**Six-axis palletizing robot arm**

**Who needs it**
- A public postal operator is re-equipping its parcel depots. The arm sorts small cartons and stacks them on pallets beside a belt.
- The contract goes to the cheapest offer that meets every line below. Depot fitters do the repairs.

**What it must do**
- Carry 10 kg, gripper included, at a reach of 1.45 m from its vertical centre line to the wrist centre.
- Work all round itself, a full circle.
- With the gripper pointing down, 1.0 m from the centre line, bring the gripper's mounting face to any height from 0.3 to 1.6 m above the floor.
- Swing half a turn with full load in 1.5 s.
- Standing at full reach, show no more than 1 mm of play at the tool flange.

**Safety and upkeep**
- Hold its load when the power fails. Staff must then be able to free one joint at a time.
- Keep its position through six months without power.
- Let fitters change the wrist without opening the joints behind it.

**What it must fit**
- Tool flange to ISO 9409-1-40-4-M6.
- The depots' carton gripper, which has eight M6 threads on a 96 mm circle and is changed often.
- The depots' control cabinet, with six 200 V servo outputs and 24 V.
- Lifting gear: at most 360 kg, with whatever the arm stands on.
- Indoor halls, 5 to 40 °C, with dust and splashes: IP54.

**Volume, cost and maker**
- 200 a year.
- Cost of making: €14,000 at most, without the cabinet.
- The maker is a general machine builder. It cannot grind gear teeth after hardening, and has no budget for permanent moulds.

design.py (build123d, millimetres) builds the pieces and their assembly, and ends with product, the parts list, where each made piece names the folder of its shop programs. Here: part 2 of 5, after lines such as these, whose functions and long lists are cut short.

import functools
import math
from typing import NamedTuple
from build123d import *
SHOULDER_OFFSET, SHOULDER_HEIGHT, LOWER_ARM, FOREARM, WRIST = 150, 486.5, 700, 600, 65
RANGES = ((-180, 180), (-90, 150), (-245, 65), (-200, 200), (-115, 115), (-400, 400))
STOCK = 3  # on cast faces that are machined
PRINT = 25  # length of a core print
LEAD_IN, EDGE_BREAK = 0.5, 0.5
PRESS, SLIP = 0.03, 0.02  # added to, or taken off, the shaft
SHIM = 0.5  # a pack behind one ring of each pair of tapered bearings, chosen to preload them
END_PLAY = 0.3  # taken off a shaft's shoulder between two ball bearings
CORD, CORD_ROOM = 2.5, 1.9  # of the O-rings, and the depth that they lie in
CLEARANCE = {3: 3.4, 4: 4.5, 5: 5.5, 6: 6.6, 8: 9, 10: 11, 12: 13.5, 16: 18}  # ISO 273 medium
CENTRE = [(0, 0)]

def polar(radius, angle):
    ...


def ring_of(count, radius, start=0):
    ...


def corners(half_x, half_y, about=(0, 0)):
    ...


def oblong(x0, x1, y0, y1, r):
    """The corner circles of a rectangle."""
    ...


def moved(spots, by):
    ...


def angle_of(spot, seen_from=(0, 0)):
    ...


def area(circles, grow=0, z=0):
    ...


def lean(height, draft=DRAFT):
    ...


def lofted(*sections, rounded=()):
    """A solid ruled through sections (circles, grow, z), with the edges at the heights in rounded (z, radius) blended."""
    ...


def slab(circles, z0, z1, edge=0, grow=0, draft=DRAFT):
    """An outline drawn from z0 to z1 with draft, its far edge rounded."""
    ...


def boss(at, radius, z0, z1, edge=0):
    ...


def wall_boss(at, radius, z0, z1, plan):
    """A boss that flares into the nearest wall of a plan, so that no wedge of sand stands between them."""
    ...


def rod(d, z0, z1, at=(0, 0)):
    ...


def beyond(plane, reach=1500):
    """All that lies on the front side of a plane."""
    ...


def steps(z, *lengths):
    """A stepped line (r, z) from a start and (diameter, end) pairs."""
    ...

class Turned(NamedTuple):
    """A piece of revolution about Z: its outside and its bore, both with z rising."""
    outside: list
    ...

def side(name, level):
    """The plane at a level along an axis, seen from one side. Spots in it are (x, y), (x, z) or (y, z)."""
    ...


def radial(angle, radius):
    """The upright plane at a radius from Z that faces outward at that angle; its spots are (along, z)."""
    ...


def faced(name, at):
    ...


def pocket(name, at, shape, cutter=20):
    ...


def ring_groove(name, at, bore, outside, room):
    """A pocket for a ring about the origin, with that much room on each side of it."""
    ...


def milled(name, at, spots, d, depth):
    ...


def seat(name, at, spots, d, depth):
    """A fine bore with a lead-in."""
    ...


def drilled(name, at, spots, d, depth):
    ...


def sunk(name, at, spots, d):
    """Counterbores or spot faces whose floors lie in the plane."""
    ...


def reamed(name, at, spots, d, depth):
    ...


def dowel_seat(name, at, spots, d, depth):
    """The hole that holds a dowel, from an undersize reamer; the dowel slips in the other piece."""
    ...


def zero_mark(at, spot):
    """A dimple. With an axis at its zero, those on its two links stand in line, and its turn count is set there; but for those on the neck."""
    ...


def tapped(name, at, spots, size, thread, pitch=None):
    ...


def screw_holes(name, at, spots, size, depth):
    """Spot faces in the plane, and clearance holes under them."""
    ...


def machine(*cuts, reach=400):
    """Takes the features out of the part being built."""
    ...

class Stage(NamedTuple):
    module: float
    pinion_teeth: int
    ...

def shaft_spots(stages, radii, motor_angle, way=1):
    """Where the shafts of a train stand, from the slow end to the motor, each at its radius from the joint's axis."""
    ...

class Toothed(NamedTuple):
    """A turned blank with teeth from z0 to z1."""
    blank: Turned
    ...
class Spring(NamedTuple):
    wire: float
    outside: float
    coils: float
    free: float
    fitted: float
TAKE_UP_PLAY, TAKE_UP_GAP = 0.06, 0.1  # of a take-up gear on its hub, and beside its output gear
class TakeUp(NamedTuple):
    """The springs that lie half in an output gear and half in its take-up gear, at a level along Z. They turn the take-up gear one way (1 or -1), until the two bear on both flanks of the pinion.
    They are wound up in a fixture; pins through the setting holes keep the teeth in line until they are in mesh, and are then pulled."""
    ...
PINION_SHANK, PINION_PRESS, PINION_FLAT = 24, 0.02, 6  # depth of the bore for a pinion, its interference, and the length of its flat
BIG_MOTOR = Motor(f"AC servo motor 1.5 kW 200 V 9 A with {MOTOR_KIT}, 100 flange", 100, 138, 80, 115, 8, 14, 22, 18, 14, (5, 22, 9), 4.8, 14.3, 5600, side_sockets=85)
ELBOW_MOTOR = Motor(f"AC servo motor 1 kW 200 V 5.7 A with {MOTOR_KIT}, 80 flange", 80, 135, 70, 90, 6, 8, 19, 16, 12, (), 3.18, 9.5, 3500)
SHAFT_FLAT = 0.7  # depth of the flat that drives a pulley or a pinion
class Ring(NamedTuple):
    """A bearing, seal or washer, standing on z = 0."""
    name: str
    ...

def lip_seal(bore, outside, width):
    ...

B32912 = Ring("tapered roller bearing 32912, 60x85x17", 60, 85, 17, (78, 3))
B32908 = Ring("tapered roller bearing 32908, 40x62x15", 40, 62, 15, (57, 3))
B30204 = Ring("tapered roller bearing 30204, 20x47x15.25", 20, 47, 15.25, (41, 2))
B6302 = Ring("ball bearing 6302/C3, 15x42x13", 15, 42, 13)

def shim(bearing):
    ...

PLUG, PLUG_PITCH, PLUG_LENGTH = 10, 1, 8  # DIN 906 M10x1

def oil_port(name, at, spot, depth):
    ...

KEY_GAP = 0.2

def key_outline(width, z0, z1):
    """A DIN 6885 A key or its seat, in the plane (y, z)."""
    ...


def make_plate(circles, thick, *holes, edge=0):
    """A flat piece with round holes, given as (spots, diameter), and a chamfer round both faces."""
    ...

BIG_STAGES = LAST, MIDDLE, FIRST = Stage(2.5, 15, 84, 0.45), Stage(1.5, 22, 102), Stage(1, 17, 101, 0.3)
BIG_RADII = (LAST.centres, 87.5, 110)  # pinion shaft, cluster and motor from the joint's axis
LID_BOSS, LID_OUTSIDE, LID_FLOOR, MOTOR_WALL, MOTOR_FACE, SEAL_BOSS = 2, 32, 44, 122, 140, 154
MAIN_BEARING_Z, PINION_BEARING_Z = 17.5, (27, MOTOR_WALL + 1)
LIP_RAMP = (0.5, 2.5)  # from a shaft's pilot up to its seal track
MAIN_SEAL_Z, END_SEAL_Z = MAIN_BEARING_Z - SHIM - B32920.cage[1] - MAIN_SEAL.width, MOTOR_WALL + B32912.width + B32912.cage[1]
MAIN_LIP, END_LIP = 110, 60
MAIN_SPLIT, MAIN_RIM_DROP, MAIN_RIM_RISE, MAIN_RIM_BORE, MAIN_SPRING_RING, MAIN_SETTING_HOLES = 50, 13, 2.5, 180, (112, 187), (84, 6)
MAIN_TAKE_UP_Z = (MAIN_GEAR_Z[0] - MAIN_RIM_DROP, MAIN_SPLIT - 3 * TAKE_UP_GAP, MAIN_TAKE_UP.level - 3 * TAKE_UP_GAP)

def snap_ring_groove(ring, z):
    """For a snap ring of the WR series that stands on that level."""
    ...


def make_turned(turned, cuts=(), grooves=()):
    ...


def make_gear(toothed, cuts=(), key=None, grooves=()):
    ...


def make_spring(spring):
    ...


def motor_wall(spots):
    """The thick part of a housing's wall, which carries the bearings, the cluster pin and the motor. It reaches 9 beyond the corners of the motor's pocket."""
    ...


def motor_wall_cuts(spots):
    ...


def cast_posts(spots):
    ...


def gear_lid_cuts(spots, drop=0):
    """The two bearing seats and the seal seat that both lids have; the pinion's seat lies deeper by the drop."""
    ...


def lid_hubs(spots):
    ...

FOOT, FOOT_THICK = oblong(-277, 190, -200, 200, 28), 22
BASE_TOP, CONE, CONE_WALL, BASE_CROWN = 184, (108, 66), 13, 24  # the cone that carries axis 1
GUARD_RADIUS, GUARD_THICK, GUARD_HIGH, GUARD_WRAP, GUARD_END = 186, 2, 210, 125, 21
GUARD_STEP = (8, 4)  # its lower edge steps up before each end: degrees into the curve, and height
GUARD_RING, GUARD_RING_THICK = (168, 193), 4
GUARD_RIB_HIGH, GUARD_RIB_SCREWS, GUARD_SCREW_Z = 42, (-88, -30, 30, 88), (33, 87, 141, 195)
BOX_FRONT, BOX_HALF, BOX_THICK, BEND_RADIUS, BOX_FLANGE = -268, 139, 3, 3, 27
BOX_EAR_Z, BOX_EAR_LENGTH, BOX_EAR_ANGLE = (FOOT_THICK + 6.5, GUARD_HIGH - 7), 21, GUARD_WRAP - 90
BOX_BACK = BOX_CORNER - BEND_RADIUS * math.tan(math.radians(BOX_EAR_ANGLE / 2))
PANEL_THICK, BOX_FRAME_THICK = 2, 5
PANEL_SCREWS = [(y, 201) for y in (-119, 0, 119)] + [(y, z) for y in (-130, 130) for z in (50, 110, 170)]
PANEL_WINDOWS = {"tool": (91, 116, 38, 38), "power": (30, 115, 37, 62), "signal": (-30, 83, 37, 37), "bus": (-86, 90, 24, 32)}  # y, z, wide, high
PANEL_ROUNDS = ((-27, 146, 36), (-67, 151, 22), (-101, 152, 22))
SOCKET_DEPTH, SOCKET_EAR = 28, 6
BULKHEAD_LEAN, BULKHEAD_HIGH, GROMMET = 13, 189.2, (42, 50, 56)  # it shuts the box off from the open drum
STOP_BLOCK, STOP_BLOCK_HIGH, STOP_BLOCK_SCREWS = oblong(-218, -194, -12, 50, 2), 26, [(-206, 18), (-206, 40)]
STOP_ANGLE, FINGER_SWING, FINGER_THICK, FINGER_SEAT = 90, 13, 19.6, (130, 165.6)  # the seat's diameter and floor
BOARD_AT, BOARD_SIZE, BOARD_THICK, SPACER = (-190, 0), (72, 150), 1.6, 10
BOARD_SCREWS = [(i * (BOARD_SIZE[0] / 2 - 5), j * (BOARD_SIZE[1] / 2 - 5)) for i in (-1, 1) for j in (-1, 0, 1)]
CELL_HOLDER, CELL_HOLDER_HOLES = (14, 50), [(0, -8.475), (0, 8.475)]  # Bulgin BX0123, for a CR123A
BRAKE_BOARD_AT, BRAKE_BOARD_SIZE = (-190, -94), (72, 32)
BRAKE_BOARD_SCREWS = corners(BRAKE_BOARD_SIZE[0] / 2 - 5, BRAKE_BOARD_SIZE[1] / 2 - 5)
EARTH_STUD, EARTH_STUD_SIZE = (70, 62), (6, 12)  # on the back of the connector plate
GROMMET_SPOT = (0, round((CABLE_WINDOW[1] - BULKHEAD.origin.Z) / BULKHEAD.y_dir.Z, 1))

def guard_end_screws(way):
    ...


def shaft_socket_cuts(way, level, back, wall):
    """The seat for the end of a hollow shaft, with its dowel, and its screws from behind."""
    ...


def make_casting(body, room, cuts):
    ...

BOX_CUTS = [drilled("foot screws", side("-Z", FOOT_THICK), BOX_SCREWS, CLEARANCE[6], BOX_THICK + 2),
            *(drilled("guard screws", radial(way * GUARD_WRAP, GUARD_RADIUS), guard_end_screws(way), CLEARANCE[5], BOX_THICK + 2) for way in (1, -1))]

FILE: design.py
def make_connector_box():
    """Its cut edges, and those of the guard ring that is welded to it, are brushed to 0.3 by hand when the welds are dressed; they are drawn square"""
    outer, t = BEND_RADIUS + BOX_THICK, BOX_THICK
    with BuildPart() as part:
        with BuildSketch(Plane.YZ.offset(BOX_FRONT)):  # top, sides and the flanges on the foot
            add(area(oblong(-BOX_HALF, BOX_HALF, FOOT_THICK, GUARD_HIGH, outer)))
            add(area(oblong(-BOX_HALF, BOX_HALF, FOOT_THICK, GUARD_HIGH, outer), -t), mode=Mode.SUBTRACT)
            with Locations((0, FOOT_THICK)):
                Rectangle(2 * (BOX_HALF - BOX_FLANGE), 3 * t, mode=Mode.SUBTRACT)
        extrude(amount=BOX_BACK - BOX_FRONT)
        add(rod(2 * GUARD_RING[0], GUARD_HIGH - t, GUARD_HIGH), mode=Mode.SUBTRACT)
        with BuildSketch(Plane.XY.offset(BOX_EAR_Z[0])) as ears:  # the ears that the guard is screwed to
            with BuildLine():
                bend = CenterArc((BOX_BACK, BOX_HALF + BEND_RADIUS), BEND_RADIUS + t / 2, -90, BOX_EAR_ANGLE)
                Line(bend @ 1, bend @ 1 + (bend % 1) * BOX_EAR_LENGTH)
            trace(line_width=t)
            mirror(about=Plane.XZ)
        extrude(ears.sketch, BOX_EAR_Z[1] - BOX_EAR_Z[0], dir=(0, 0, 1))
        add([rod(CLEARANCE[6], GUARD_HIGH - t, GUARD_HIGH, spot) for spot in STOP_BLOCK_SCREWS], mode=Mode.SUBTRACT)
        machine(*BOX_CUTS, reach=1)
    return part.part


BOX_FRAME_CUTS = [tapped("panel screws", side("-Z", 0), PANEL_SCREWS, 5, BOX_FRAME_THICK + 2)]


def box_section(low, high):
    """The inside of the box, down to the foot between the box's flanges."""
    inside, between = BOX_HALF - BOX_THICK, BOX_HALF - BOX_FLANGE - 0.2
    return [area(oblong(-inside, inside, low + BOX_THICK + 0.2, high, BEND_RADIUS + 0.2)), area(oblong(-between, between, low, high, 0.5))]


def make_box_frame():
    inside = BOX_HALF - BOX_THICK
    with BuildPart() as part:
        with BuildSketch():
            add(box_section(FOOT_THICK, GUARD_HIGH - BOX_THICK))
            add(area(oblong(15 - inside, inside - 15, FOOT_THICK + 14, GUARD_HIGH - BOX_THICK - 15, 6)), mode=Mode.SUBTRACT)
        extrude(amount=BOX_FRAME_THICK)
        machine(*BOX_FRAME_CUTS)
    return part.part


def make_bulkhead():
    with BuildPart() as part:
        with BuildSketch():
            add(box_section(0, BULKHEAD_HIGH))
            with Locations(GROMMET_SPOT):
                Circle(GROMMET[1] / 2, mode=Mode.SUBTRACT)
        extrude(amount=PANEL_THICK)
    return part.part


def make_grommet():
    bore, groove, lips = GROMMET
    return make_turned(Turned(steps(-2, (lips, 0), (groove + 0.2, PANEL_THICK), (lips, PANEL_THICK + 2)), steps(-2, (bore, PANEL_THICK + 2))))


def socket_screws(y, z, wide, high):
    return [(y, z + way * (high / 2 + SOCKET_EAR)) for way in (1, -1)]


def make_connector_plate():
    with BuildPart() as part:
        with BuildSketch():
            add(area(oblong(1 - BOX_HALF, BOX_HALF - 1, FOOT_THICK + 1, GUARD_HIGH - 1, 4)))
            for y, z, wide, high in PANEL_WINDOWS.values():
                with Locations((y, z)):
                    RectangleRounded(wide, high, 1, mode=Mode.SUBTRACT)
                with Locations(*socket_screws(y, z, wide, high)):
                    Circle(CLEARANCE[3] / 2, mode=Mode.SUBTRACT)
            for y, z, d in PANEL_ROUNDS:
                with Locations((y, z)):
                    Circle(d / 2, mode=Mode.SUBTRACT)
            with Locations(*PANEL_SCREWS):
                Circle(CLEARANCE[5] / 2, mode=Mode.SUBTRACT)
        extrude(amount=PANEL_THICK)
    return part.part


def socket_holes(window):
    return tapped("screws", side("-Z", 0), socket_screws(0, 0, *window[2:]), 3, 6)


def make_socket(window):
    """A keyed panel socket that lies behind its window."""
    wide, high = window[2:]
    with BuildPart() as part:
        extrude(area(oblong(-wide / 2 - 2, wide / 2 + 2, -high / 2 - SOCKET_EAR - 4, high / 2 + SOCKET_EAR + 4, 3)), 6, dir=(0, 0, 1))
        extrude(area(oblong(-wide / 2 - 1, wide / 2 + 1, -high / 2 - 1, high / 2 + 1, 3)), SOCKET_DEPTH, dir=(0, 0, 1))
        with BuildSketch():
            RectangleRounded(wide - 4, high - 4, 2)
            with Locations((0, high / 2 - 3)):
                Rectangle(3, 4, mode=Mode.SUBTRACT)
            with GridLocations(8, 8, int(wide / 12), int(high / 12)):
                Circle(1, mode=Mode.SUBTRACT)
        extrude(amount=12, mode=Mode.SUBTRACT)
        machine(socket_holes(window))
    return part.part


def make_blanking_plug(d):
    """A snap-in plug for a spare opening, put in from inside."""
    with BuildPart() as part:
        with BuildSketch(Plane.XZ):
            Polygon((0, -1.2), (d / 2 - 0.4, -1.2), (d / 2 + 0.35, 0), *steps(0, (d - 0.1, PANEL_THICK), (d + 3, PANEL_THICK + 1)), (d / 2 - 1, PANEL_THICK + 1), (d / 2 - 1, -0.4), (0, -0.4), align=None)
        revolve(axis=Axis.Z)
    return part.part


def make_guard():
    middle = GUARD_RADIUS + GUARD_THICK / 2
    with BuildPart() as part:
        with BuildSketch(Plane.XY.offset(FOOT_THICK)):
            with BuildLine():
                wrap = CenterArc((0, 0), middle, -GUARD_WRAP, 2 * GUARD_WRAP)
                Line(wrap @ 0, wrap @ 0 - (wrap % 0) * GUARD_END)
                Line(wrap @ 1, wrap @ 1 + (wrap % 1) * GUARD_END)
            trace(line_width=GUARD_THICK)
        extrude(amount=GUARD_HIGH - FOOT_THICK, dir=(0, 0, 1))
        with BuildSketch(Plane.XY.offset(FOOT_THICK)):
            Polygon((0, 0), *(polar(2 * GUARD_RADIUS, angle) for angle in (GUARD_WRAP - GUARD_STEP[0], 180, GUARD_STEP[0] - GUARD_WRAP)), align=None)
        extrude(amount=GUARD_STEP[1], dir=(0, 0, 1), mode=Mode.SUBTRACT)
        machine(*(drilled("ends", radial(way * GUARD_WRAP, middle), guard_end_screws(way), CLEARANCE[5], GUARD_THICK) for way in (1, -1)),
                *(drilled("rib", radial(angle, middle), [(0, GUARD_SCREW_Z[0])], CLEARANCE[5], GUARD_THICK) for angle in GUARD_RIB_SCREWS), reach=GUARD_THICK)
    return part.part


def make_guard_ring():
    """The small hole, under the tail, is the zero mark of axis 1."""
    return make_plate([(0, 0, GUARD_RING[1])], GUARD_RING_THICK, (CENTRE, 2 * GUARD_RING[0]), ([(GUARD_RING[0] + 12, 0)], 4))


STOP_BLOCK_STEP, STOP_BLOCK_SHOULDERS = 3, ((-24, -4), (30, 62))  # the land between them stands proud
STOP_BLOCK_CUTS = [tapped("screws", side("-Z", 0), STOP_BLOCK_SCREWS, 6, 12), zero_mark(side("+Z", STOP_BLOCK_HIGH), (STOP_BLOCK_SCREWS[0][0], 0)),
                   *(pocket("shoulder", side("+Z", STOP_BLOCK_HIGH - STOP_BLOCK_STEP), area(oblong(-226, -186, *ends, 6)), 12) for ends in STOP_BLOCK_SHOULDERS)]


def make_stop_block():
    """The lug passes over it. Their marks stand in line at both ends of the range of axis 1, where its limits are checked."""
    with BuildPart() as part:
        extrude(area(STOP_BLOCK), STOP_BLOCK_HIGH, dir=(0, 0, 1))
        machine(*STOP_BLOCK_CUTS)
    return part.part


def make_board(size, screws):
    return make_plate(oblong(-size[0] / 2, size[0] / 2, -size[1] / 2, size[1] / 2, 3), BOARD_THICK, (screws, 3.2))


def make_measuring_board():
    """It converts the six resolvers at the same instant, with 16 bits, and keeps their turn counts."""
    return make_board(BOARD_SIZE, BOARD_SCREWS + moved(CELL_HOLDER_HOLES, CELL_HOLDER))


def make_brake_board():
    """Its diodes part the six brakes, so that the hand box opens one at a time."""
    return make_board(BRAKE_BOARD_SIZE, BRAKE_BOARD_SCREWS)


def make_weld_stud():
    """The terminal lies on its flange; z = 0 is the face that it is welded to."""
    d, length = EARTH_STUD_SIZE
    return make_turned(Turned(steps(0, (2 * d + 2, 1), (d, length)), chamfer=0.3))


def make_spacer():
    with BuildPart() as part:
        with BuildSketch():
            RegularPolygon(2.75, 6, major_radius=False)
        extrude(amount=SPACER)
        add(rod(3, -6, 0))
        add(rod(3, SPACER - 7, SPACER), mode=Mode.SUBTRACT)
    return part.part


# ================================================================== Gear housing of axis 1
# z = 0 is the top of the base; the tail points along +X.
DECK_SPOTS = shaft_spots(BIG_STAGES, BIG_RADII, 63)
DECK = [(-111, -130, 25), (0, 0, 195), (274, -107, 28), (274, 78, 28), (0, 0, 195), (-111, 130, 25)]
DECK_CROWN = [(-108, -118, 16), (0, 10, 152), (268, -86, 20), (268, 74, 20), (0, -4, 190), (-106, 132, 18)]
DECK_SKIRT, DECK_JOINT, DECK_SHOULDER, DECK_CEILING, DECK_TOP = 66, 84, 138, 142, SEAL_BOSS
DECK_SKIRT_WALL, DECK_WALL, DECK_LID_THICK = 6, 23.5, 10
DECK_LID_SCREWS = [(-119, -137), polar(179, -108), polar(179, -79), (130, -153), (205, -135), (283, -117), (286, -15), (283, 88), (160, 134), polar(179, 75), polar(179, 108), (-119, 137)]
DECK_LID_DOWELS = [(-90, -155), (235, 106)]
DECK_NOTCHES = (((-96, -192), (-58, -160)), ((14, -205), (92, -165)), ((112, -180), (150, -140)), ((188, -165), (224, -122)))
DISH = [(-82, -92, 39), (0, 0, 158), (*DECK_SPOTS[0], 48), (0, 0, 158), (-82, 92, 39)]
WHEEL_DISH, WHEEL_DISH_Z = 95, 64
# The dog that drags the stop finger. Its root spreads under the wall of the dish, and a rib ties it to the hub
DECK_DOG, DECK_DOG_ROOT, DECK_DOG_END = [(141, -8, 11), (142, 0, 11), (141, 8, 11)], [(137, -45, 11), (144, 0, 11), (137, 45, 11)], -19
DECK_DOG_RIB = oblong(64, 142, -7, 7, 4)
SHOULDER_SCREWS = [(-98, -82), (-10, -82), (75, -82), (-96, 0), (80, 0), (-45, 65)]
SHOULDER_DOWELS = [(-42, -82), (30, -82)]
SHOULDER_SCREW_SEAT = 140
TAIL_PLATE, TAIL_PLATE_SCREWS, TAIL_WINDOW, PLATE_THICK = oblong(150, 284, -74, 86, 8), corners(55, 68, (217, 6)), oblong(176, 258, -44, 56, 15), 3
TAIL_REBATE = [(x, y, r + 3.5) for x, y, r in TAIL_WINDOW]  # for its O-ring
FILL_PLUG = (185, -95)  # 5.9 litres of oil leave little air in the box, so this plug has a vent
DRAIN_PLUG = (radial(90, 157.5), [(0, LID_FLOOR + 5.5)])  # in the side of the dish, above the guard
HOOD_SCREWS = [(67, -35), (67, 30), (0, 66)]  # from motor 1
STOP_LUG_FACE, STOP_LUG_HALF, STOP_LUG_SCREWS = -134, 24, [(-13, 91), (13, 91)]
# The box is filled to the middle of its two upper bearings. A slot beside each lets the air out of its pocket and the oil in, and takes a drift for the cup
OIL_SLOTS = [[(*polar(36, -100), 5), (*polar(60, -100), 5)], moved([(*polar(14, -20), 5), (*polar(42, -20), 5)], DECK_SPOTS[0])]

DECK_CUTS = [
    faced("skirt", side("-Z", DECK_SKIRT)),
    pocket("lid seat", side("-Z", DECK_JOINT), area(DECK, -DECK_SKIRT_WALL)),
    *(pocket("notch", side("-Z", DECK_JOINT - DECK_LID_THICK), area(oblong(a[0], b[0], a[1], b[1], 8)), 12) for a, b in DECK_NOTCHES),
    faced("top", side("+Z", DECK_TOP)),
    *motor_wall_cuts(DECK_SPOTS),
    *(pocket("oil slot", side("-Z", z), area(slot), 8) for slot, z in zip(OIL_SLOTS, (END_SEAL_Z, PINION_BEARING_Z[1] + B30204.width + B30204.cage[1]))),
    tapped("lid screws", side("-Z", DECK_JOINT), DECK_LID_SCREWS, 8, 18),
    dowel_seat("lid dowels", side("-Z", DECK_JOINT), DECK_LID_DOWELS, 8, 10),
    *screw_holes("shoulder screws", side("-Z", SHOULDER_SCREW_SEAT), SHOULDER_SCREWS, 10, DECK_TOP - SHOULDER_SCREW_SEAT + 1),
    dowel_seat("shoulder dowels", side("+Z", DECK_TOP), SHOULDER_DOWELS, 8, 8),
    pocket("inspection window", side("+Z", DECK_CEILING - 1), area(TAIL_WINDOW)),
    pocket("inspection window rebate", side("+Z", DECK_TOP - CORD_ROOM), area(TAIL_REBATE)),
    tapped("tail plate screws", side("+Z", DECK_TOP), TAIL_PLATE_SCREWS, 5, 8.3),
    tapped("hood screws", side("+Z", DECK_TOP), [(DECK_SPOTS[2][0] + x, DECK_SPOTS[2][1] + y) for x, y in HOOD_SCREWS], 5, 7.5),
    *oil_port("fill plug", side("+Z", DECK_TOP - 0.5), FILL_PLUG, 14),
    pocket("stop lug face", side("-X", STOP_LUG_FACE), area(oblong(-STOP_LUG_HALF - 3, STOP_LUG_HALF + 3, 50, 104, 6)), 10),
    tapped("stop lug screws", side("-X", STOP_LUG_FACE), STOP_LUG_SCREWS, 8, 14)]


def deck_body():
    return lofted((DECK, 0, DECK_SKIRT - STOCK), (DECK, -1.4, DECK_SHOULDER - 4), (DECK, -2.6, DECK_SHOULDER - 0.5), (DECK_CROWN, 0, DECK_TOP - 0.3), (DECK_CROWN, -1, DECK_TOP + STOCK))


def deck_room():
    with BuildPart() as part:
        add(lofted((DECK, -DECK_WALL, DECK_SKIRT - STOCK - PRINT), (DECK, 1 - DECK_WALL, DECK_SKIRT - STOCK), (DECK, -DECK_WALL, DECK_SHOULDER - 10), (DECK_CROWN, -11, DECK_CEILING)))
        add([slab(motor_wall(DECK_SPOTS), DECK_TOP, MOTOR_WALL - 1.5, 4), *cast_posts(DECK_SPOTS)], mode=Mode.SUBTRACT)
        add([boss(spot, 15, DECK_TOP, SHOULDER_SCREW_SEAT - 2, 2) for spot in SHOULDER_SCREWS + SHOULDER_DOWELS], mode=Mode.SUBTRACT)
    return part.part


def make_deck():
    with BuildPart() as part:
        add(make_casting(deck_body(), deck_room(), DECK_CUTS))
        chamfer(part.edges().group_by(Axis.Z)[0], EDGE_BREAK)
    return part.part


DECK_LID_CUTS = [
    faced("joint face", side("+Z", DECK_JOINT)),
    pocket("inner face", side("+Z", LID_FLOOR), area([(*DECK_SPOTS[0], 35), (0, 0, 78)])),
    *gear_lid_cuts(DECK_SPOTS),
    milled("hub", side("-Z", LID_BOSS), CENTRE, 156, 0),
    reamed("dowels", side("+Z", DECK_JOINT), DECK_LID_DOWELS, 8, DECK_LID_THICK + 1),
    *screw_holes("screws", side("-Z", DECK_JOINT - DECK_LID_THICK + 1), DECK_LID_SCREWS, 8, DECK_LID_THICK),
    tapped("drain plug", *DRAIN_PLUG, PLUG, PLUG_LENGTH + 5, PLUG_PITCH)]


def deck_lid_body():
    with BuildPart() as part:
        add(slab(DECK, DECK_JOINT + STOCK, DECK_JOINT - DECK_LID_THICK, grow=-DECK_SKIRT_WALL - 1))
        add([slab(DISH, DECK_JOINT - 1, LID_OUTSIDE, 12), boss(DECK_SPOTS[0], WHEEL_DISH, DECK_JOINT - 1, WHEEL_DISH_Z, 6)])
        add(lid_hubs(DECK_SPOTS))
        with Locations(Rot(0, 0, STOP_ANGLE)):
            add([lofted((DECK_DOG_ROOT, 0, LID_FLOOR - 2), (DECK_DOG, lean(LID_BOSS - DECK_DOG_END), LID_BOSS), (DECK_DOG, 0, DECK_DOG_END)), slab(DECK_DOG_RIB, LID_OUTSIDE + 1, LID_BOSS + 4, 2)])
    return part.part


def deck_lid_room():
    with BuildPart() as part:
        add(lofted((DISH, -9, DECK_JOINT + STOCK + PRINT), (DISH, -8, DECK_JOINT + STOCK), (DISH, -9.5, LID_FLOOR - 2), rounded=[(LID_FLOOR - 2, 3)]))
        add(boss(DECK_SPOTS[0], WHEEL_DISH - 9, DECK_JOINT + STOCK, WHEEL_DISH_Z + 10, 3))
        add(slab([(*DECK_SPOTS[0], 33), (0, 0, 76)], LID_FLOOR - 3, LID_FLOOR + 1.5), mode=Mode.SUBTRACT)
        add(lofted(([(0, 0, MAIN_LIP / 2)], -2, LID_FLOOR + 2), ([(0, 0, MAIN_LIP / 2)], -3, LID_BOSS - STOCK - PRINT)))
    return part.part


def make_deck_lid():
    return make_casting(deck_lid_body(), deck_lid_room(), DECK_LID_CUTS)


def make_tail_plate():
    return make_plate(TAIL_PLATE, PLATE_THICK, (TAIL_PLATE_SCREWS, CLEARANCE[5]))


STOP_LUG = [(-135, 73, 1), (-135, 99, 1), (-179, 98, 2), (-190, 87, 2), (-190, 59, 2), (-183, 59, 2), (-157, 66, -6)]  # (x, z)
STOP_LUG_SEAT = -148
STOP_LUG_CUTS = [sunk("screw heads", side("-X", STOP_LUG_SEAT), STOP_LUG_SCREWS, 14), drilled("screws", side("-X", STOP_LUG_SEAT), STOP_LUG_SCREWS, CLEARANCE[8], STOP_LUG_FACE - STOP_LUG_SEAT + 1),
                 zero_mark(side("-X", STOP_LUG[3][0] - STOP_LUG[3][2]), (0, 70))]


def make_stop_lug():
    with BuildPart() as part:
        extrude(Plane.XZ * area(STOP_LUG), STOP_LUG_HALF, both=True)
        machine(*STOP_LUG_CUTS)
    return part.part


# The hood over motor 1, behind the shoulder. z = 0 is the top of the gear housing.
HOOD, HOOD_HIGH, COVER_WALL, HOOD_FOOT = oblong(-58, 58, -58, 58, 19), 132, 4, 7
# A nose reaches to 2 from the shoulder. The way through it is open at the rim, so that the hood goes down over sockets and plugs.
PLUG_WAY_HALF, PLUG_WAY_Z = 29, (45, MOTOR_FACE + BIG_MOTOR.side_sockets - DECK_TOP + 14)
HOOD_NOSE_FACE = -64
HOOD_NOSE, HOOD_NOSE_HIGH = oblong(-PLUG_WAY_HALF - 6, PLUG_WAY_HALF + 6, HOOD_NOSE_FACE - STOCK - 0.7, -40, 4), PLUG_WAY_Z[1] + 4
HOOD_CUTS = [faced("rim", side("-Z", 0)), *screw_holes("screws", side("+Z", HOOD_FOOT - 1), HOOD_SCREWS, 5, HOOD_FOOT), faced("nose", side("-Y", HOOD_NOSE_FACE)),
             pocket("way for the plugs", side("-Y", -48), area(oblong(-PLUG_WAY_HALF, PLUG_WAY_HALF, -12, PLUG_WAY_Z[1], 8)), 12)]


def hood_body():
    with BuildPart() as part:
        add(lofted((HOOD, 0, -STOCK), (HOOD, -2.2, 106), (HOOD, -7, HOOD_HIGH - 8), (HOOD, -14, HOOD_HIGH)))
        add([slab([(x, y, 8), (0.7 * x, 0.7 * y, 12)], -STOCK, HOOD_FOOT, 1.5) for x, y in HOOD_SCREWS])
        add(slab(HOOD_NOSE, -STOCK, HOOD_NOSE_HIGH, 3))
    return part.part


def cover_room(circles, rim, top, edge, wall=COVER_WALL):
    """The core of a cover, with its print under the rim."""
    return lofted((circles, -wall - 1, rim - PRINT), (circles, -wall, rim), (circles, -wall - lean(top - wall - rim), top - wall), rounded=[(top - wall, edge)])

def hood_room():
    with BuildPart() as part:
        add(lofted((HOOD, -5, -STOCK - PRINT), (HOOD, -COVER_WALL, -STOCK), (HOOD, -6.2, 105), (HOOD, -10.6, HOOD_HIGH - 10), (HOOD, -16, HOOD_HIGH - COVER_WALL)))
        add(slab(oblong(2 - PLUG_WAY_HALF, PLUG_WAY_HALF - 2, HOOD_NOSE_FACE, -40, 4), -STOCK, PLUG_WAY_Z[1] - 3, 2))
    return part.part


def make_hood():
    return make_casting(hood_body(), hood_room(), HOOD_CUTS)


# ================================================================== Shoulder
# The origin is on axis 2, in the face that the lower arm is screwed to; X points to the tail, Y up, Z to the cover.
ARM_PLANE = 160  # from axis 1
SHOULDER_FOOT = BASE_TOP + DECK_TOP - SHOULDER_HEIGHT
SHOULDER_SPOTS = shaft_spots(BIG_STAGES, BIG_RADII, -41.6)
CASING = [(114, -132, 20), (114, 61, 20), (0, 0, 148), (-45, -5, 155), (-140, -115, 73), (*SHOULDER_SPOTS[0], 92), (19, -162, -10)]
CASING_JOINT = [(114, -128, 20), *CASING[1:-1], (23, -160, -12)]  # the chamber and its lid keep clear of the gear housing's top
CASING_PARTING, CASING_FLOOR, CASING_FACE, CASING_WALL = 130, 128, 142, 9
EYE, EYE_HOLE, EYE_THICK = (124, 119), 32, 16
EYE_LUG = [(100, 20, 30), (*EYE, 37), (0, 110, 37)]
BARREL = [(0, 0, 88), (-2, -118, -22), (26, -150, 4), (245, -150, 4), (216, -80, 33)]
BARREL_ROOT = [*BARREL[:2], (26, -138, 4), (60, -138, 4)]  # where it blends into the casing
BARREL_JOINT, BARREL_FLOOR = 257, SHOULDER_FOOT + 20
BARREL_INSIDE = [(0, 0, 78), (-2, -118, -31.5), (36, BARREL_FLOOR + 5, 5), (234, BARREL_FLOOR + 5, 5), (216, -80, 23)]
COVER_SCREWS = [polar(76, 138), (50, 53), (138, -8), (214, -56), polar(76, 222), (14, -84), (88, -136.5), (200, -136.5)]
SHOULDER_LID_SCREWS = [(-133, -174), (-198, -112), (-186, 15), (-137, 102), (-42, 136), (55, 122), (121, 45), (121, -45), (114, -135), (64, -137)]
SHOULDER_EAR = moved([(*polar(93, -62), 11), (*polar(70, -62), 23)], SHOULDER_SPOTS[0])  # for a screw where the second wheel leaves no room for a boss
SHOULDER_LID_DOWELS = [(-192, -50), (123, 0)]
SHOULDER_LID_DISH = 117  # radius of the wall behind the groove for the take-up gear
# A dog on the lower arm meets a buffer two degrees past each end of the range of axis 2. Both buffers lean on one block, which is cast round the lid's pinion boss.
# A crash at full speed, with the arm's weight behind it (460 J), squeezes a buffer to half its length, with 50 kN
ARM_DOG_REACH, ARM_DOG_HALF, ARM_DOG_HIGH, ARM_DOG_PAST = (87, 135), 15, 20, 2
ARM_DOG, ARM_DOG_ANGLE = oblong(*ARM_DOG_REACH, -ARM_DOG_HALF, ARM_DOG_HALF, 4), angle_of(SHOULDER_SPOTS[0]) + 90 - sum(RANGES[1]) / 2
ARM_BUFFER, ARM_BUFFER_Z = (ARM_DOG_REACH[1] - ARM_DOG_REACH[0], 54, 26), 12  # wide, long and high, and the height of its middle
ARM_BUFFER_BLOCK = [(80, 0, 22), (134, -76, 9), (168, -35, 15), (168, 35, 15), (134, 76, 9)]  # X runs through the pinion shaft
ARM_BUFFERS = [Rot(0, 0, 90 + end + ARM_DOG_ANGLE + way * ARM_DOG_PAST) * Pos(sum(ARM_DOG_REACH) / 2, way * (ARM_DOG_HALF + ARM_BUFFER[1] / 2)) * Rot(0, 0, 90 + 90 * way)
               for end, way in zip(RANGES[1], (-1, 1))]  # their middles, with Y toward the dog
CAP_RADIUS, CAP_FLAT, CAP_SEAT = 34, 25, 145
CAP_SCREWS = [polar(29, a) for a in (-45, 0, 45, 90, 135, 180)]
SLOPE_TURN, SLOPE_TILT, SLOPE_SIZE = -18, 22, (60, 56)
SLOPE = Plane(Pos(-103, -174, 137) * Rot(0, 0, SLOPE_TURN) * Rot(SLOPE_TILT, 0, 0))  # the seat of the sloping cover
SLOPE_PLATE, SLOPE_SCREWS = oblong(-SLOPE_SIZE[0], SLOPE_SIZE[0], -SLOPE_SIZE[1], SLOPE_SIZE[1], 10), corners(SLOPE_SIZE[0] - 10, SLOPE_SIZE[1] - 10)
COVER_RECESS, SLOPE_WINDOW = 43, (0, 8)  # for the O-rings under the cap and the sloping cover
SHOULDER_FILL, SHOULDER_DRAIN = (-100, 95), (-150, -150)  # in the lid; 3.3 litres of oil stand 30 over the axis, and the air above takes up their expansion


def on_shoulder(spots):
    """Spots on the gear housing's top, as (x, z) in the shoulder."""
    return [(x + SHOULDER_OFFSET, ARM_PLANE - y) for x, y in spots]


def cap_outline(grow):
    """Round, with a flat where the sloping cover comes near."""
    flat, half = grow - CAP_FLAT, math.sqrt((CAP_RADIUS - 11) ** 2 - (CAP_FLAT - 11) ** 2) + 0.2
    turned = lambda x, y: tuple(Vector(x, y).rotate(Axis.Z, SLOPE_TURN))[:2]
    return [(*turned(half, flat - grow + 11), 11 + grow), (0, 0, CAP_RADIUS + grow), (*turned(-half, flat - grow + 11), 11 + grow)]


SHOULDER_CABLE_WAY = 48
# The plugs of motor 1 go in through this window, from behind the cover
PLUG_WINDOW = moved(oblong(-PLUG_WAY_HALF, PLUG_WAY_HALF, *PLUG_WAY_Z, 8), (SHOULDER_OFFSET + DECK_SPOTS[2][0], SHOULDER_FOOT))
SHOULDER_CUTS = [
    faced("lid face", side("-Z", LID_FLOOR)),
    faced("cover face", side("+Z", BARREL_JOINT)),
    *motor_wall_cuts(SHOULDER_SPOTS),
    tapped("lid screws", side("-Z", LID_FLOOR), SHOULDER_LID_SCREWS + [SHOULDER_EAR[0][:2]], 8, 18),
    dowel_seat("lid dowels", side("-Z", LID_FLOOR), SHOULDER_LID_DOWELS, 8, 10),
    pocket("window for the plugs", side("-Z", CASING_FACE + 1), area(PLUG_WINDOW), 12),
    tapped("cover screws", side("+Z", BARREL_JOINT), COVER_SCREWS, 5, 13),
    pocket("cap seat", side("+Z", CAP_SEAT), area(moved(cap_outline(0.7), SHOULDER_SPOTS[0]))),
    milled("cap recess", side("+Z", CAP_SEAT), SHOULDER_SPOTS[:1], COVER_RECESS, CORD_ROOM),
    milled("way for a drift", side("+Z", CAP_SEAT), SHOULDER_SPOTS[:1], 32, CAP_SEAT - MOTOR_FACE + 1),
    tapped("cap screws", side("+Z", CAP_SEAT), moved(CAP_SCREWS, SHOULDER_SPOTS[0]), 3, 7),
    milled("lifting eye", side("+Z", CASING_FACE), [EYE], EYE_HOLE, EYE_THICK + 1),
    pocket("foot", side("-Y", SHOULDER_FOOT), area(oblong(19, 280, 20, 290, 12))),
    tapped("foot screws", side("-Y", SHOULDER_FOOT), on_shoulder(SHOULDER_SCREWS[:-1]), 10, 25),
    tapped("blind foot screw under the gear chamber", side("-Y", SHOULDER_FOOT), on_shoulder(SHOULDER_SCREWS[-1:]), 10, 18.5),
    reamed("foot dowels", side("-Y", SHOULDER_FOOT), on_shoulder(SHOULDER_DOWELS), 8, 13),
    milled("cable way", side("-Y", SHOULDER_FOOT), on_shoulder(CENTRE), SHOULDER_CABLE_WAY, 24),
    pocket("sloping seat", (SLOPE, 1), area(SLOPE_PLATE, 1.5)),
    milled("inspection window", (SLOPE, 1), [SLOPE_WINDOW], 36, 32),
    milled("window recess", (SLOPE, 1), [SLOPE_WINDOW], COVER_RECESS, CORD_ROOM),
    tapped("sloping cover screws", (SLOPE, 1), SLOPE_SCREWS, 6, 11)]


def shoulder_body():
    seat_plan = [(*tuple(SLOPE.from_local_coords((x, y, 0)))[:2], r) for x, y, r in SLOPE_PLATE]
    with BuildPart() as sloping_seat:  # cast full up to the parting, where its lower half is milled away
        add(lofted((seat_plan, -1, 92), (seat_plan, 0, CASING_PARTING), (seat_plan, -0.7, 165)))
        add(beyond(SLOPE.offset(2)) & beyond(Plane.XY.offset(CASING_PARTING + 3)), mode=Mode.SUBTRACT)
    with BuildPart() as part:
        add(lofted((CASING, -lean(CASING_PARTING - LID_FLOOR), LID_FLOOR - STOCK), (CASING, 0, CASING_PARTING), *((CASING, -18 * (1 - c), CASING_PARTING + (CASING_FACE - CASING_PARTING) * s) for c, s in (polar(1, a) for a in (25, 48, 70, 90)))))
        add(lofted((EYE_LUG, -0.3, CASING_FACE - EYE_THICK), (EYE_LUG, 0, CASING_PARTING), (EYE_LUG, -0.3, CASING_FACE), rounded=[(CASING_FACE, 5)]))
        add(slab(BARREL, CASING_FLOOR, BARREL_JOINT + STOCK))
        add(lofted((BARREL_ROOT, 8.3, CASING_PARTING), (BARREL_ROOT, 8, CASING_FACE - 1), (BARREL_ROOT, 2, CASING_FACE + 2), (BARREL_ROOT, -2, CASING_FACE + 11)))
        add(slab(SHOULDER_EAR, CASING_PARTING, LID_FLOOR - STOCK, grow=1.8))
        add(sloping_seat.part)
        add(boss(SHOULDER_SPOTS[0], CAP_RADIUS + 4, CASING_FACE - 1, CAP_SEAT + 2, 2))
        with BuildPart(mode=Mode.SUBTRACT):  # the motor and cable room behind the cover
            add(slab(BARREL_INSIDE, BARREL_JOINT + STOCK, CASING_FACE, 2, grow=0.9, draft=1.1))
            add([wall_boss(spot, 9, CASING_FACE - 1, BARREL_JOINT + STOCK, BARREL) for spot in COVER_SCREWS[:6]], mode=Mode.SUBTRACT)
            add(boss((0, 0), 43, CASING_FACE - 1, SEAL_BOSS, 2), mode=Mode.SUBTRACT)
        with BuildPart(mode=Mode.SUBTRACT):  # the gear chamber
            add(slab(CASING_JOINT, LID_FLOOR - STOCK, CASING_FLOOR, 4, grow=0.5 - CASING_WALL, draft=1.1))
            add([slab(motor_wall(SHOULDER_SPOTS), CASING_FLOOR + 1, MOTOR_WALL - 1.5), *cast_posts(SHOULDER_SPOTS)], mode=Mode.SUBTRACT)
            add(slab(seat_plan, CASING_FLOOR + 1, 118, grow=4) - rod(68, 100, 140, SHOULDER_SPOTS[0]), mode=Mode.SUBTRACT)
            add([wall_boss(spot, 11.5, CASING_FLOOR + 1, LID_FLOOR - STOCK, CASING) for spot in SHOULDER_LID_SCREWS + SHOULDER_LID_DOWELS], mode=Mode.SUBTRACT)
            add([boss(spot, 9, CASING_FLOOR + 1, 110, 2) for spot in BIG_MOTOR.bolts(SHOULDER_SPOTS[2])[:2]], mode=Mode.SUBTRACT)
            add(slab(oblong(90, 130, SHOULDER_FOOT + 1, BARREL_FLOOR + 8, 5), CASING_FLOOR + 1, 78, 3), mode=Mode.SUBTRACT)
    return part.part


def make_shoulder():
    return make_casting(shoulder_body(), None, SHOULDER_CUTS)


SHOULDER_LID_CUTS = [
    faced("joint face", side("+Z", LID_FLOOR)),
    ring_groove("groove for the take-up gear", side("+Z", MAIN_TAKE_UP_Z[0] - 1), MAIN_RIM_BORE, LAST.wheel.tip, 2),
    milled("way to the pinion bearing", side("+Z", LID_FLOOR), SHOULDER_SPOTS[:1], B30204.outside + 5, MAIN_RIM_DROP),
    *gear_lid_cuts(SHOULDER_SPOTS, MAIN_RIM_DROP),
    faced("hub", side("-Z", LID_BOSS)),
    reamed("dowels", side("+Z", LID_FLOOR), SHOULDER_LID_DOWELS, 8, LID_FLOOR - LID_OUTSIDE + 1),
    *screw_holes("screws", side("-Z", LID_OUTSIDE + 1), SHOULDER_LID_SCREWS + [SHOULDER_EAR[0][:2]], 8, LID_FLOOR - LID_OUTSIDE),
    *(pocket("buffer seat", side("-Z", ARM_BUFFER_Z + ARM_BUFFER[2] / 2 + 1), at * area(oblong(-ARM_BUFFER[0] / 2 - 7, ARM_BUFFER[0] / 2 + 7, -ARM_BUFFER[1] / 2, 6, 6)), 12) for at in ARM_BUFFERS),
    zero_mark(radial(180, 82), (0, 18)),
    *oil_port("fill plug", side("-Z", LID_OUTSIDE + 0.5), SHOULDER_FILL, 14), *oil_port("drain plug", side("-Z", LID_OUTSIDE + 0.5), SHOULDER_DRAIN, 14)]


def shoulder_lid_body():
    """The far side of the gear chamber."""
    with BuildPart() as part:
        add([slab(CASING_JOINT, LID_FLOOR + STOCK, LID_OUTSIDE, 2, grow=-1.8), slab(SHOULDER_EAR, LID_FLOOR + STOCK, LID_OUTSIDE, 2)])
        add(lid_hubs(SHOULDER_SPOTS))
        add(Rot(0, 0, angle_of(SHOULDER_SPOTS[0])) * slab(ARM_BUFFER_BLOCK, LID_OUTSIDE + 1, LID_BOSS - STOCK))
        add(boss((0, 0), SHOULDER_LID_DISH, LID_OUTSIDE + 1, ARM_DOG_HIGH + 4.5, 2))
        for angle, reach in ((85, 124), (120, 140), (160, 170), (-60, 135)):  # ribs; they and the dish are low enough for the dog to pass
            add(Rot(0, 0, angle) * slab(oblong(70, reach, -8, 8, 5), LID_OUTSIDE + 1, ARM_DOG_HIGH + 5, 2))
        add(slab([(0, 0, MAIN_LIP / 2 - 2)], LID_BOSS - STOCK, LID_FLOOR + STOCK, draft=2), mode=Mode.SUBTRACT)
    return part.part


def make_shoulder_lid():
    return make_casting(shoulder_lid_body(), None, SHOULDER_LID_CUTS)


# The bulged cover over motor 2 and the harness. z = 0 is its joint face.
COVER_RIM = [(0, 0, 85.4), (-2, -118, -24.6), (29, -141.5, 6), (240, -141.5, 6), (216, -80, 30.4)]
COVER_FLAT = [(4, -2, 62), (-2, -118, -46), (54, -133.5, 9), (222, -133.5, 9), (208, -86, 24)]
COVER_WAIST, COVER_HIGH, COVER_SEAT = 13, 30, 14
SHOULDER_COVER_CUTS = [faced("rim", side("-Z", 0)), sunk("screw heads", side("+Z", COVER_SEAT), COVER_SCREWS, 14), drilled("screws", side("+Z", COVER_SEAT), COVER_SCREWS, CLEARANCE[5], COVER_SEAT + 1)]


def shoulder_cover_body():
    return lofted((COVER_RIM, 0.1, -STOCK), (COVER_RIM, -0.3, COVER_WAIST - 3), (COVER_RIM, -2, COVER_WAIST + 1), (COVER_FLAT, 2, COVER_HIGH - 1), (COVER_FLAT, -1.5, COVER_HIGH))


def shoulder_cover_room():
    with BuildPart() as part:
        add(lofted((COVER_RIM, -5, -STOCK - PRINT), (COVER_RIM, -COVER_WALL, -STOCK), (COVER_RIM, -4.4, COVER_WAIST - 2), (COVER_FLAT, -3.5, COVER_HIGH - COVER_WALL)))
        add([wall_boss(spot, 10, COVER_HIGH, -STOCK, COVER_RIM) for spot in COVER_SCREWS], mode=Mode.SUBTRACT)
    return part.part


def make_shoulder_cover():
    return make_casting(shoulder_cover_body(), shoulder_cover_room(), SHOULDER_COVER_CUTS)


def make_round_cap():
    return make_plate(cap_outline(0), PLATE_THICK, (CAP_SCREWS, CLEARANCE[3]))


def make_sloping_cover():
    return make_plate(SLOPE_PLATE, PLATE_THICK, (SLOPE_SCREWS, CLEARANCE[6]))


# ================================================================== Gear set of axis 3
# z runs along axis 3, from the lower arm's face toward the elbow cover.
ELBOW_STAGES = ELBOW_LAST, ELBOW_FIRST = Stage(1.5, 13, 100, 0.4), Stage(0.8, 12, 118, 0.4)
ELBOW_SPOTS = shaft_spots(ELBOW_STAGES, (ELBOW_LAST.centres, 80), -98, way=-1)
ELBOW_LID_Z, ELBOW_WALL_Z, ELBOW_MOTOR_FACE, ELBOW_SHAFT_END, ELBOW_SEAL_BOSS = (3, 33), (73, 92), 95, 99, 106
ELBOW_GEAR_Z, ELBOW_WHEEL_Z, ELBOW_BEARING_Z, ELBOW_PINION_BEARING_Z = (19, 42), (55, 71), 16.5, 5
ELBOW_MAIN_SEAL, ELBOW_END_SEAL, ELBOW_LIPS = lip_seal(58, 72, 8), lip_seal(38, 52, 7), (64, 44)
ELBOW_SEAL_Z = (ELBOW_BEARING_Z - SHIM - B32912.cage[1] - ELBOW_MAIN_SEAL.width, ELBOW_WALL_Z[0] + B32908.width + B32908.cage[1])
ELBOW_SPIGOT, ELBOW_PILOT, ELBOW_BORE = 3, 57, 30
ELBOW_GEAR_BORE, ELBOW_GEAR_WEB, ELBOW_GEAR_HUB, ELBOW_GEAR_DISH, ELBOW_WHEEL_BORE = 48, 47, (72, 55), 112, 16
ELBOW_SHIM, ELBOW_KEY, ELBOW_KEY_DEPTH = shim(B32912), (5, 5, 56, 72), 3
*ELBOW_SHAFT_SCREWS, ELBOW_SHAFT_DOWEL = ring_of(9, 22)
ELBOW_GEAR_SCREWS, ELBOW_GEAR_DOWELS = [spot for k, spot in enumerate(ring_of(14, 30)) if k % 7], ring_of(2, 30)

ELBOW_SHAFT = Turned(
    steps(-ELBOW_SPIGOT, (ELBOW_PILOT - SLIP, LIP_RAMP[0]))
    + steps(LIP_RAMP[1], (ELBOW_MAIN_SEAL.bore, ELBOW_BEARING_Z - 2), (B32912.journal, ELBOW_BEARING_Z + B32912.width), (67, ELBOW_BEARING_Z + B32912.width + 1.5), (73, ELBOW_GEAR_WEB),
            (ELBOW_GEAR_BORE - SLIP, ELBOW_WALL_Z[0]), (B32908.journal, ELBOW_WALL_Z[0] + B32908.width), (ELBOW_END_SEAL.bore, ELBOW_SHAFT_END)),
    steps(-ELBOW_SPIGOT, (ELBOW_BORE, ELBOW_SHAFT_END)))
ELBOW_SHAFT_CUTS = [
    tapped("end screws", side("-Z", -ELBOW_SPIGOT), ELBOW_SHAFT_SCREWS, 8, 15),
    reamed("dowel", side("-Z", -ELBOW_SPIGOT), [ELBOW_SHAFT_DOWEL], 8, 11),
    tapped("gear screws", side("+Z", ELBOW_GEAR_WEB), ELBOW_GEAR_SCREWS, 6, 9.5),
    dowel_seat("gear dowels", side("+Z", ELBOW_GEAR_WEB), ELBOW_GEAR_DOWELS, 6, 8)]
# The output gear carries the forearm when it points forward. The take-up gear turns on its hub, under a snap ring; springs of 70 N/mm give 165 N m, so that it carries the forearm and its load when they point back.
ELBOW_TAKE_UP = TakeUp(ELBOW_LAST, Spring(2.2, 11, 5, 25, 20), count=8, radius=59, level=ELBOW_GEAR_Z[1], corner=2.5)
ELBOW_TAKE_UP_BORE, ELBOW_TAKE_UP_Z, ELBOW_SETTING_HOLES = 80, (ELBOW_GEAR_Z[1] + TAKE_UP_GAP, ELBOW_WHEEL_Z[0] - 1), (64, 5)
ELBOW_SNAP_RING, ELBOW_SNAP_RING_Z, ELBOW_SNAP_RING_ROOM = Ring("snap ring for shafts WR 80, 80x2", 78.2, 83.8, 2), 48.5, 94
ELBOW_GEAR_HOLLOW = ((ELBOW_GEAR_DISH, ELBOW_LID_Z[1] + 1), (B32912.outside, ELBOW_LID_Z[1] + 3), (74, ELBOW_GEAR_WEB))  # over the lid's hub, the bearing's cage and the shaft's flange
ELBOW_GEAR = Toothed(Turned(steps(ELBOW_GEAR_Z[0], (ELBOW_LAST.wheel.tip, ELBOW_GEAR_Z[1]), (ELBOW_TAKE_UP_BORE - TAKE_UP_PLAY, ELBOW_TAKE_UP_Z[1]), ELBOW_GEAR_HUB),
                            steps(ELBOW_GEAR_Z[0], *ELBOW_GEAR_HOLLOW, (ELBOW_GEAR_BORE, ELBOW_GEAR_HUB[1]))), ELBOW_LAST.wheel, *ELBOW_GEAR_Z)
ELBOW_GEAR_GROOVE = snap_ring_groove(ELBOW_SNAP_RING, ELBOW_SNAP_RING_Z)
ELBOW_GEAR_POCKETS = [*ELBOW_TAKE_UP.pockets("+Z"), ELBOW_TAKE_UP.setting_holes(side("+Z", ELBOW_GEAR_Z[1]), *ELBOW_SETTING_HOLES, ELBOW_GEAR_Z[1] - ELBOW_GEAR_Z[0] + 1)]
ELBOW_TAKE_UP_GEAR = Toothed(Turned(steps(ELBOW_TAKE_UP_Z[0], (ELBOW_LAST.wheel.tip, ELBOW_TAKE_UP_Z[1])),
                                    steps(ELBOW_TAKE_UP_Z[0], (ELBOW_TAKE_UP_BORE, ELBOW_SNAP_RING_Z), (ELBOW_SNAP_RING_ROOM, ELBOW_TAKE_UP_Z[1]))), ELBOW_LAST.wheel, *ELBOW_TAKE_UP_Z)
ELBOW_TAKE_UP_GEAR_CUTS = [*ELBOW_TAKE_UP.pockets("-Z", loose=True), ELBOW_TAKE_UP.setting_holes(side("-Z", ELBOW_GEAR_Z[1]), *ELBOW_SETTING_HOLES, ELBOW_TAKE_UP_Z[1] - ELBOW_GEAR_Z[1] + 1)]
ELBOW_GEAR_CUTS = [drilled("screws", side("+Z", ELBOW_GEAR_HUB[1]), ELBOW_GEAR_SCREWS, CLEARANCE[6], ELBOW_GEAR_HUB[1] - ELBOW_GEAR_WEB + 1),
                   reamed("dowels", side("+Z", ELBOW_GEAR_HUB[1]), ELBOW_GEAR_DOWELS, 6, ELBOW_GEAR_HUB[1] - ELBOW_GEAR_WEB + 1)]
ELBOW_PINION_Z = (ELBOW_PINION_BEARING_Z + B6302.width, ELBOW_WHEEL_Z[0])
ELBOW_PINION = Toothed(Turned(steps(ELBOW_PINION_BEARING_Z, (B6302.journal, ELBOW_PINION_Z[0] + END_PLAY), (21, ELBOW_GEAR_Z[0]), (ELBOW_LAST.pinion.tip, ELBOW_PINION_Z[1]), (ELBOW_WHEEL_BORE + PRESS, ELBOW_WALL_Z[0]),
                                    (B6302.journal, ELBOW_WALL_Z[0] + B6302.width)), chamfer=0.3), ELBOW_LAST.pinion, *ELBOW_PINION_Z)
ELBOW_PINION_CUTS = [pocket("keyseat", side("+X", ELBOW_WHEEL_BORE / 2 - ELBOW_KEY_DEPTH), area(key_outline(ELBOW_KEY[0], *ELBOW_KEY[2:])), 4)]
ELBOW_WHEEL = Toothed(Turned(steps(ELBOW_WHEEL_Z[0], (ELBOW_FIRST.wheel.tip, ELBOW_WHEEL_Z[1]), (23.5, ELBOW_WALL_Z[0])), steps(ELBOW_WHEEL_Z[0], (ELBOW_WHEEL_BORE, ELBOW_WALL_Z[0])), 0.3), ELBOW_FIRST.wheel, *ELBOW_WHEEL_Z)
ELBOW_KEYWAY = (ELBOW_KEY[0], ELBOW_WHEEL_BORE / 2 - ELBOW_KEY_DEPTH + ELBOW_KEY[1] + KEY_GAP)
# The motor pinion of axes 3 and 4; z = 0 is the end of the motor's shaft. Its shank is undrilled; it is pressed home in the shaft, where a flat at its tail meets one in the bore.
# The hob runs out in the neck, which sweeps up from a fillet at the teeth to the shank, and bears 250 MPa at the peak torque of axis 3.
SMALL_PINION_Z, SMALL_NECK, SMALL_NECK_FILLET, SMALL_NECK_END = (-24, -8), 8.2, 1, 2
SMALL_SHANK = ELBOW_MOTOR.socket + PINION_PRESS
SMALL_PINION = Toothed(Turned(steps(SMALL_PINION_Z[0], (ELBOW_FIRST.pinion.tip, SMALL_PINION_Z[1]), (SMALL_SHANK, PINION_SHANK)), chamfer=0.3),
                       ELBOW_FIRST.pinion, SMALL_PINION_Z[0], SMALL_PINION_Z[1] + SMALL_NECK_FILLET)
SMALL_PINION_CUTS = [pocket("flat", side("+X", ELBOW_MOTOR.socket / 2 - SHAFT_FLAT), area(oblong(-12, 12, PINION_SHANK - PINION_FLAT, PINION_SHANK + 8, 4)), 6)]


def make_elbow_shaft():
    return make_turned(ELBOW_SHAFT, ELBOW_SHAFT_CUTS)


def make_elbow_gear():
    return make_gear(ELBOW_GEAR, ELBOW_GEAR_CUTS + ELBOW_GEAR_POCKETS, grooves=[ELBOW_GEAR_GROOVE])


def make_elbow_take_up_gear():
    return make_gear(ELBOW_TAKE_UP_GEAR, ELBOW_TAKE_UP_GEAR_CUTS)


def make_elbow_take_up_spring():
    return make_spring(ELBOW_TAKE_UP.spring)


def make_elbow_pinion():
    return make_gear(ELBOW_PINION, ELBOW_PINION_CUTS)


def make_elbow_wheel():
    return make_gear(ELBOW_WHEEL, key=ELBOW_KEYWAY)


def make_small_pinion():
    neck, wall = SMALL_NECK / 2, SMALL_PINION_Z[1]
    with BuildPart() as part:
        SMALL_PINION.build()
        with BuildSketch(Plane.XZ):
            with BuildLine():
                corner = RadiusArc((neck + SMALL_NECK_FILLET, wall), (neck, wall + SMALL_NECK_FILLET), SMALL_NECK_FILLET)
                run_out = TangentArc(corner @ 1, (SMALL_SHANK / 2, SMALL_NECK_END), tangent=(0, 1))
                Polyline(run_out @ 1, (SMALL_SHANK, SMALL_NECK_END), (SMALL_SHANK, wall), corner @ 0)
            make_face()
        revolve(axis=Axis.Z, mode=Mode.SUBTRACT)
        machine(*SMALL_PINION_CUTS)
    return part.part


# ================================================================== Lower arm
# The origin is on axis 2, in the root's face; X runs to axis 3, and Z toward the shoulder.
ARM_SWEEP, ARM_NECK = 3500, (540, 48)  # radius of the long edges; place and half height of the neck
ARM = [(0, 0, 88), (ARM_NECK[0], -ARM_NECK[1] - ARM_SWEEP, -ARM_SWEEP), (LOWER_ARM, 0, 51), (ARM_NECK[0], ARM_NECK[1] + ARM_SWEEP, -ARM_SWEEP)]
ARM_NEAR, ARM_PARTING, ARM_FAR, ARM_WALL, ARM_ROOT_WALL = -6, -40, -76, 8, 24
ARM_TIP, ARM_TIP_WALL = 45, 18
ARM_HEAD = [(660, 0, 56), (LOWER_ARM, 0, 61)]
ARM_HEAD_TOP = [(LOWER_ARM - 6, 0, 46), (LOWER_ARM, 0, 47)]
ARM_EAR = [(50, 0, 37), *ARM_DOG[:2]]  # it carries the dog of axis 2
ARM_OPENINGS = ((0, 54), (350, 26), (LOWER_ARM, 35))  # x and radius
ARM_COVER = [(0, 0, 74), (420, -1838, -1800), (LOWER_ARM, 0, 52), (420, 1838, -1800)]
ARM_COVER_SCREWS = [(-64, 0), (LOWER_ARM + 44, 0)] + [(x, way * y) for x, y in ((0, 64), (150, 46), (310, 33), (470, 30), (630, 32)) for way in (1, -1)]
ARM_COVER_THICK = 2
ARM_CLIP_HOLES = [(252, 12), (252, 28)]  # for a clip of the user's hoses
ARM_STOP_X, ARM_STOP_HALF, ARM_STOP_HIGH, ARM_STOP_SCREWS, ARM_STOP_WALL = (562, 600), 19, 30, [(581, -10), (581, 10)], 15
ARM_STOP, ARM_STOP_SEAT = oblong(*ARM_STOP_X, -ARM_STOP_HALF, ARM_STOP_HALF, 5), ARM_NEAR - 3  # the walls of its pocket take the blow
ARM_STOP_PAD = (36, 20, 18)  # long, thick and high, on each side of the stop
ARM_STOP_WEB, ARM_STOP_FOOT = 13, 10  # the pads lie in two rebates, and lean on the web between them
ARM_EARTH, ARM_EARTH_FACE = (ARM_OPENINGS[1][0], 0), ARM_NEAR - ARM_WALL - 10  # a boss inside, behind the middle opening

ARM_CUTS = [
    faced("elbow face", side("+Z", ARM_TIP)),
    pocket("root face", side("+Z", 0), area([(0, 0, 76)])),
    *shaft_socket_cuts("+Z", 0, "-Z", ARM_ROOT_WALL)[1:],
    seat("elbow shaft spigot", side("+Z", ARM_TIP), [(LOWER_ARM, 0)], ELBOW_PILOT, ELBOW_SPIGOT),
    drilled("cable way", side("+Z", ARM_TIP - ELBOW_SPIGOT), [(LOWER_ARM, 0)], ELBOW_BORE, ARM_TIP_WALL),
    drilled("elbow shaft screws", side("+Z", ARM_TIP - ELBOW_SPIGOT), moved(ELBOW_SHAFT_SCREWS, (LOWER_ARM, 0)), CLEARANCE[8], ARM_TIP_WALL),
    dowel_seat("elbow dowel", side("+Z", ARM_TIP - ELBOW_SPIGOT), moved([ELBOW_SHAFT_DOWEL], (LOWER_ARM, 0)), 8, 10),
    pocket("stop seat", side("+Z", ARM_STOP_SEAT), area(ARM_STOP, 0.1), 10),
    drilled("stop screws", side("+Z", ARM_STOP_SEAT), ARM_STOP_SCREWS, CLEARANCE[6], ARM_STOP_WALL + 1),
    drilled("way for the key", side("-Z", ARM_FAR), ARM_STOP_SCREWS, 12, ARM_WALL + 1),
    tapped("earth screw", side("-Z", ARM_EARTH_FACE), [ARM_EARTH], 6, 10),
    tapped("hose clip", side("+Z", ARM_NEAR), ARM_CLIP_HOLES, 4, 4.5),
    zero_mark(radial(90, 88), (0, -18)), zero_mark(side("+X", LOWER_ARM + 49), (0, 38)),
    faced("cover face", side("-Z", ARM_FAR)),
    milled("elbow screw face", side("-Z", ARM_TIP - ARM_TIP_WALL), [(LOWER_ARM, 0)], 60, 0),
    tapped("cover screws", side("-Z", ARM_FAR), ARM_COVER_SCREWS, 5, 10)]


def arm_body():
    with BuildPart() as part:
        add(lofted((ARM, -0.8, ARM_FAR - STOCK), (ARM, 0, ARM_PARTING), (ARM, -0.8, ARM_NEAR), rounded=[(ARM_NEAR, 9), (ARM_FAR - STOCK, 9)]))
        add(lofted((ARM_HEAD, -0.8, ARM_FAR - STOCK + 1), (ARM_HEAD, 0, ARM_PARTING), (ARM_HEAD, -1, ARM_NEAR + 4), (ARM_HEAD_TOP, 0, ARM_TIP + STOCK), rounded=[(ARM_FAR - STOCK + 1, 8), (ARM_NEAR + 4, 20)]))
        add(boss((0, 0), 72, ARM_NEAR - 1, STOCK, 2))
        with Locations(Rot(0, 0, ARM_DOG_ANGLE)):
            add([slab(ARM_EAR, ARM_PARTING, ARM_NEAR, grow=lean(ARM_NEAR - ARM_PARTING) + 1), slab(ARM_DOG, ARM_NEAR, ARM_DOG_HIGH, 2)])
    return part.part


def arm_room():
    with BuildPart() as part:
        add(lofted((ARM, -ARM_WALL - 0.8, ARM_FAR + ARM_WALL), (ARM, -ARM_WALL, ARM_PARTING), (ARM, -ARM_WALL - 0.8, ARM_NEAR - ARM_WALL), rounded=[(ARM_NEAR - ARM_WALL, 5), (ARM_FAR + ARM_WALL, 5)]))
        add(boss((0, 0), 62, 0, -ARM_ROOT_WALL - STOCK, 4), mode=Mode.SUBTRACT)
        add([slab([(*spot, 10) for spot in ARM_STOP_SCREWS], ARM_NEAR, ARM_STOP_SEAT - ARM_STOP_WALL, 3), boss(ARM_EARTH, 10, ARM_NEAR, ARM_EARTH_FACE, 2)], mode=Mode.SUBTRACT)
        add(boss((LOWER_ARM, 0), 36, ARM_PARTING, ARM_TIP - ARM_TIP_WALL - STOCK, 4))
        add([boss((x, 0), r + 1, ARM_PARTING - 10, ARM_FAR - STOCK - PRINT) for x, r in ARM_OPENINGS])
    return part.part


def make_lower_arm():
    return make_casting(arm_body(), arm_room(), ARM_CUTS)


def make_arm_cover():
    """It closes the cable way on the far side."""
    return make_plate(ARM_COVER, ARM_COVER_THICK, (ARM_COVER_SCREWS, CLEARANCE[5]), edge=EDGE_BREAK)
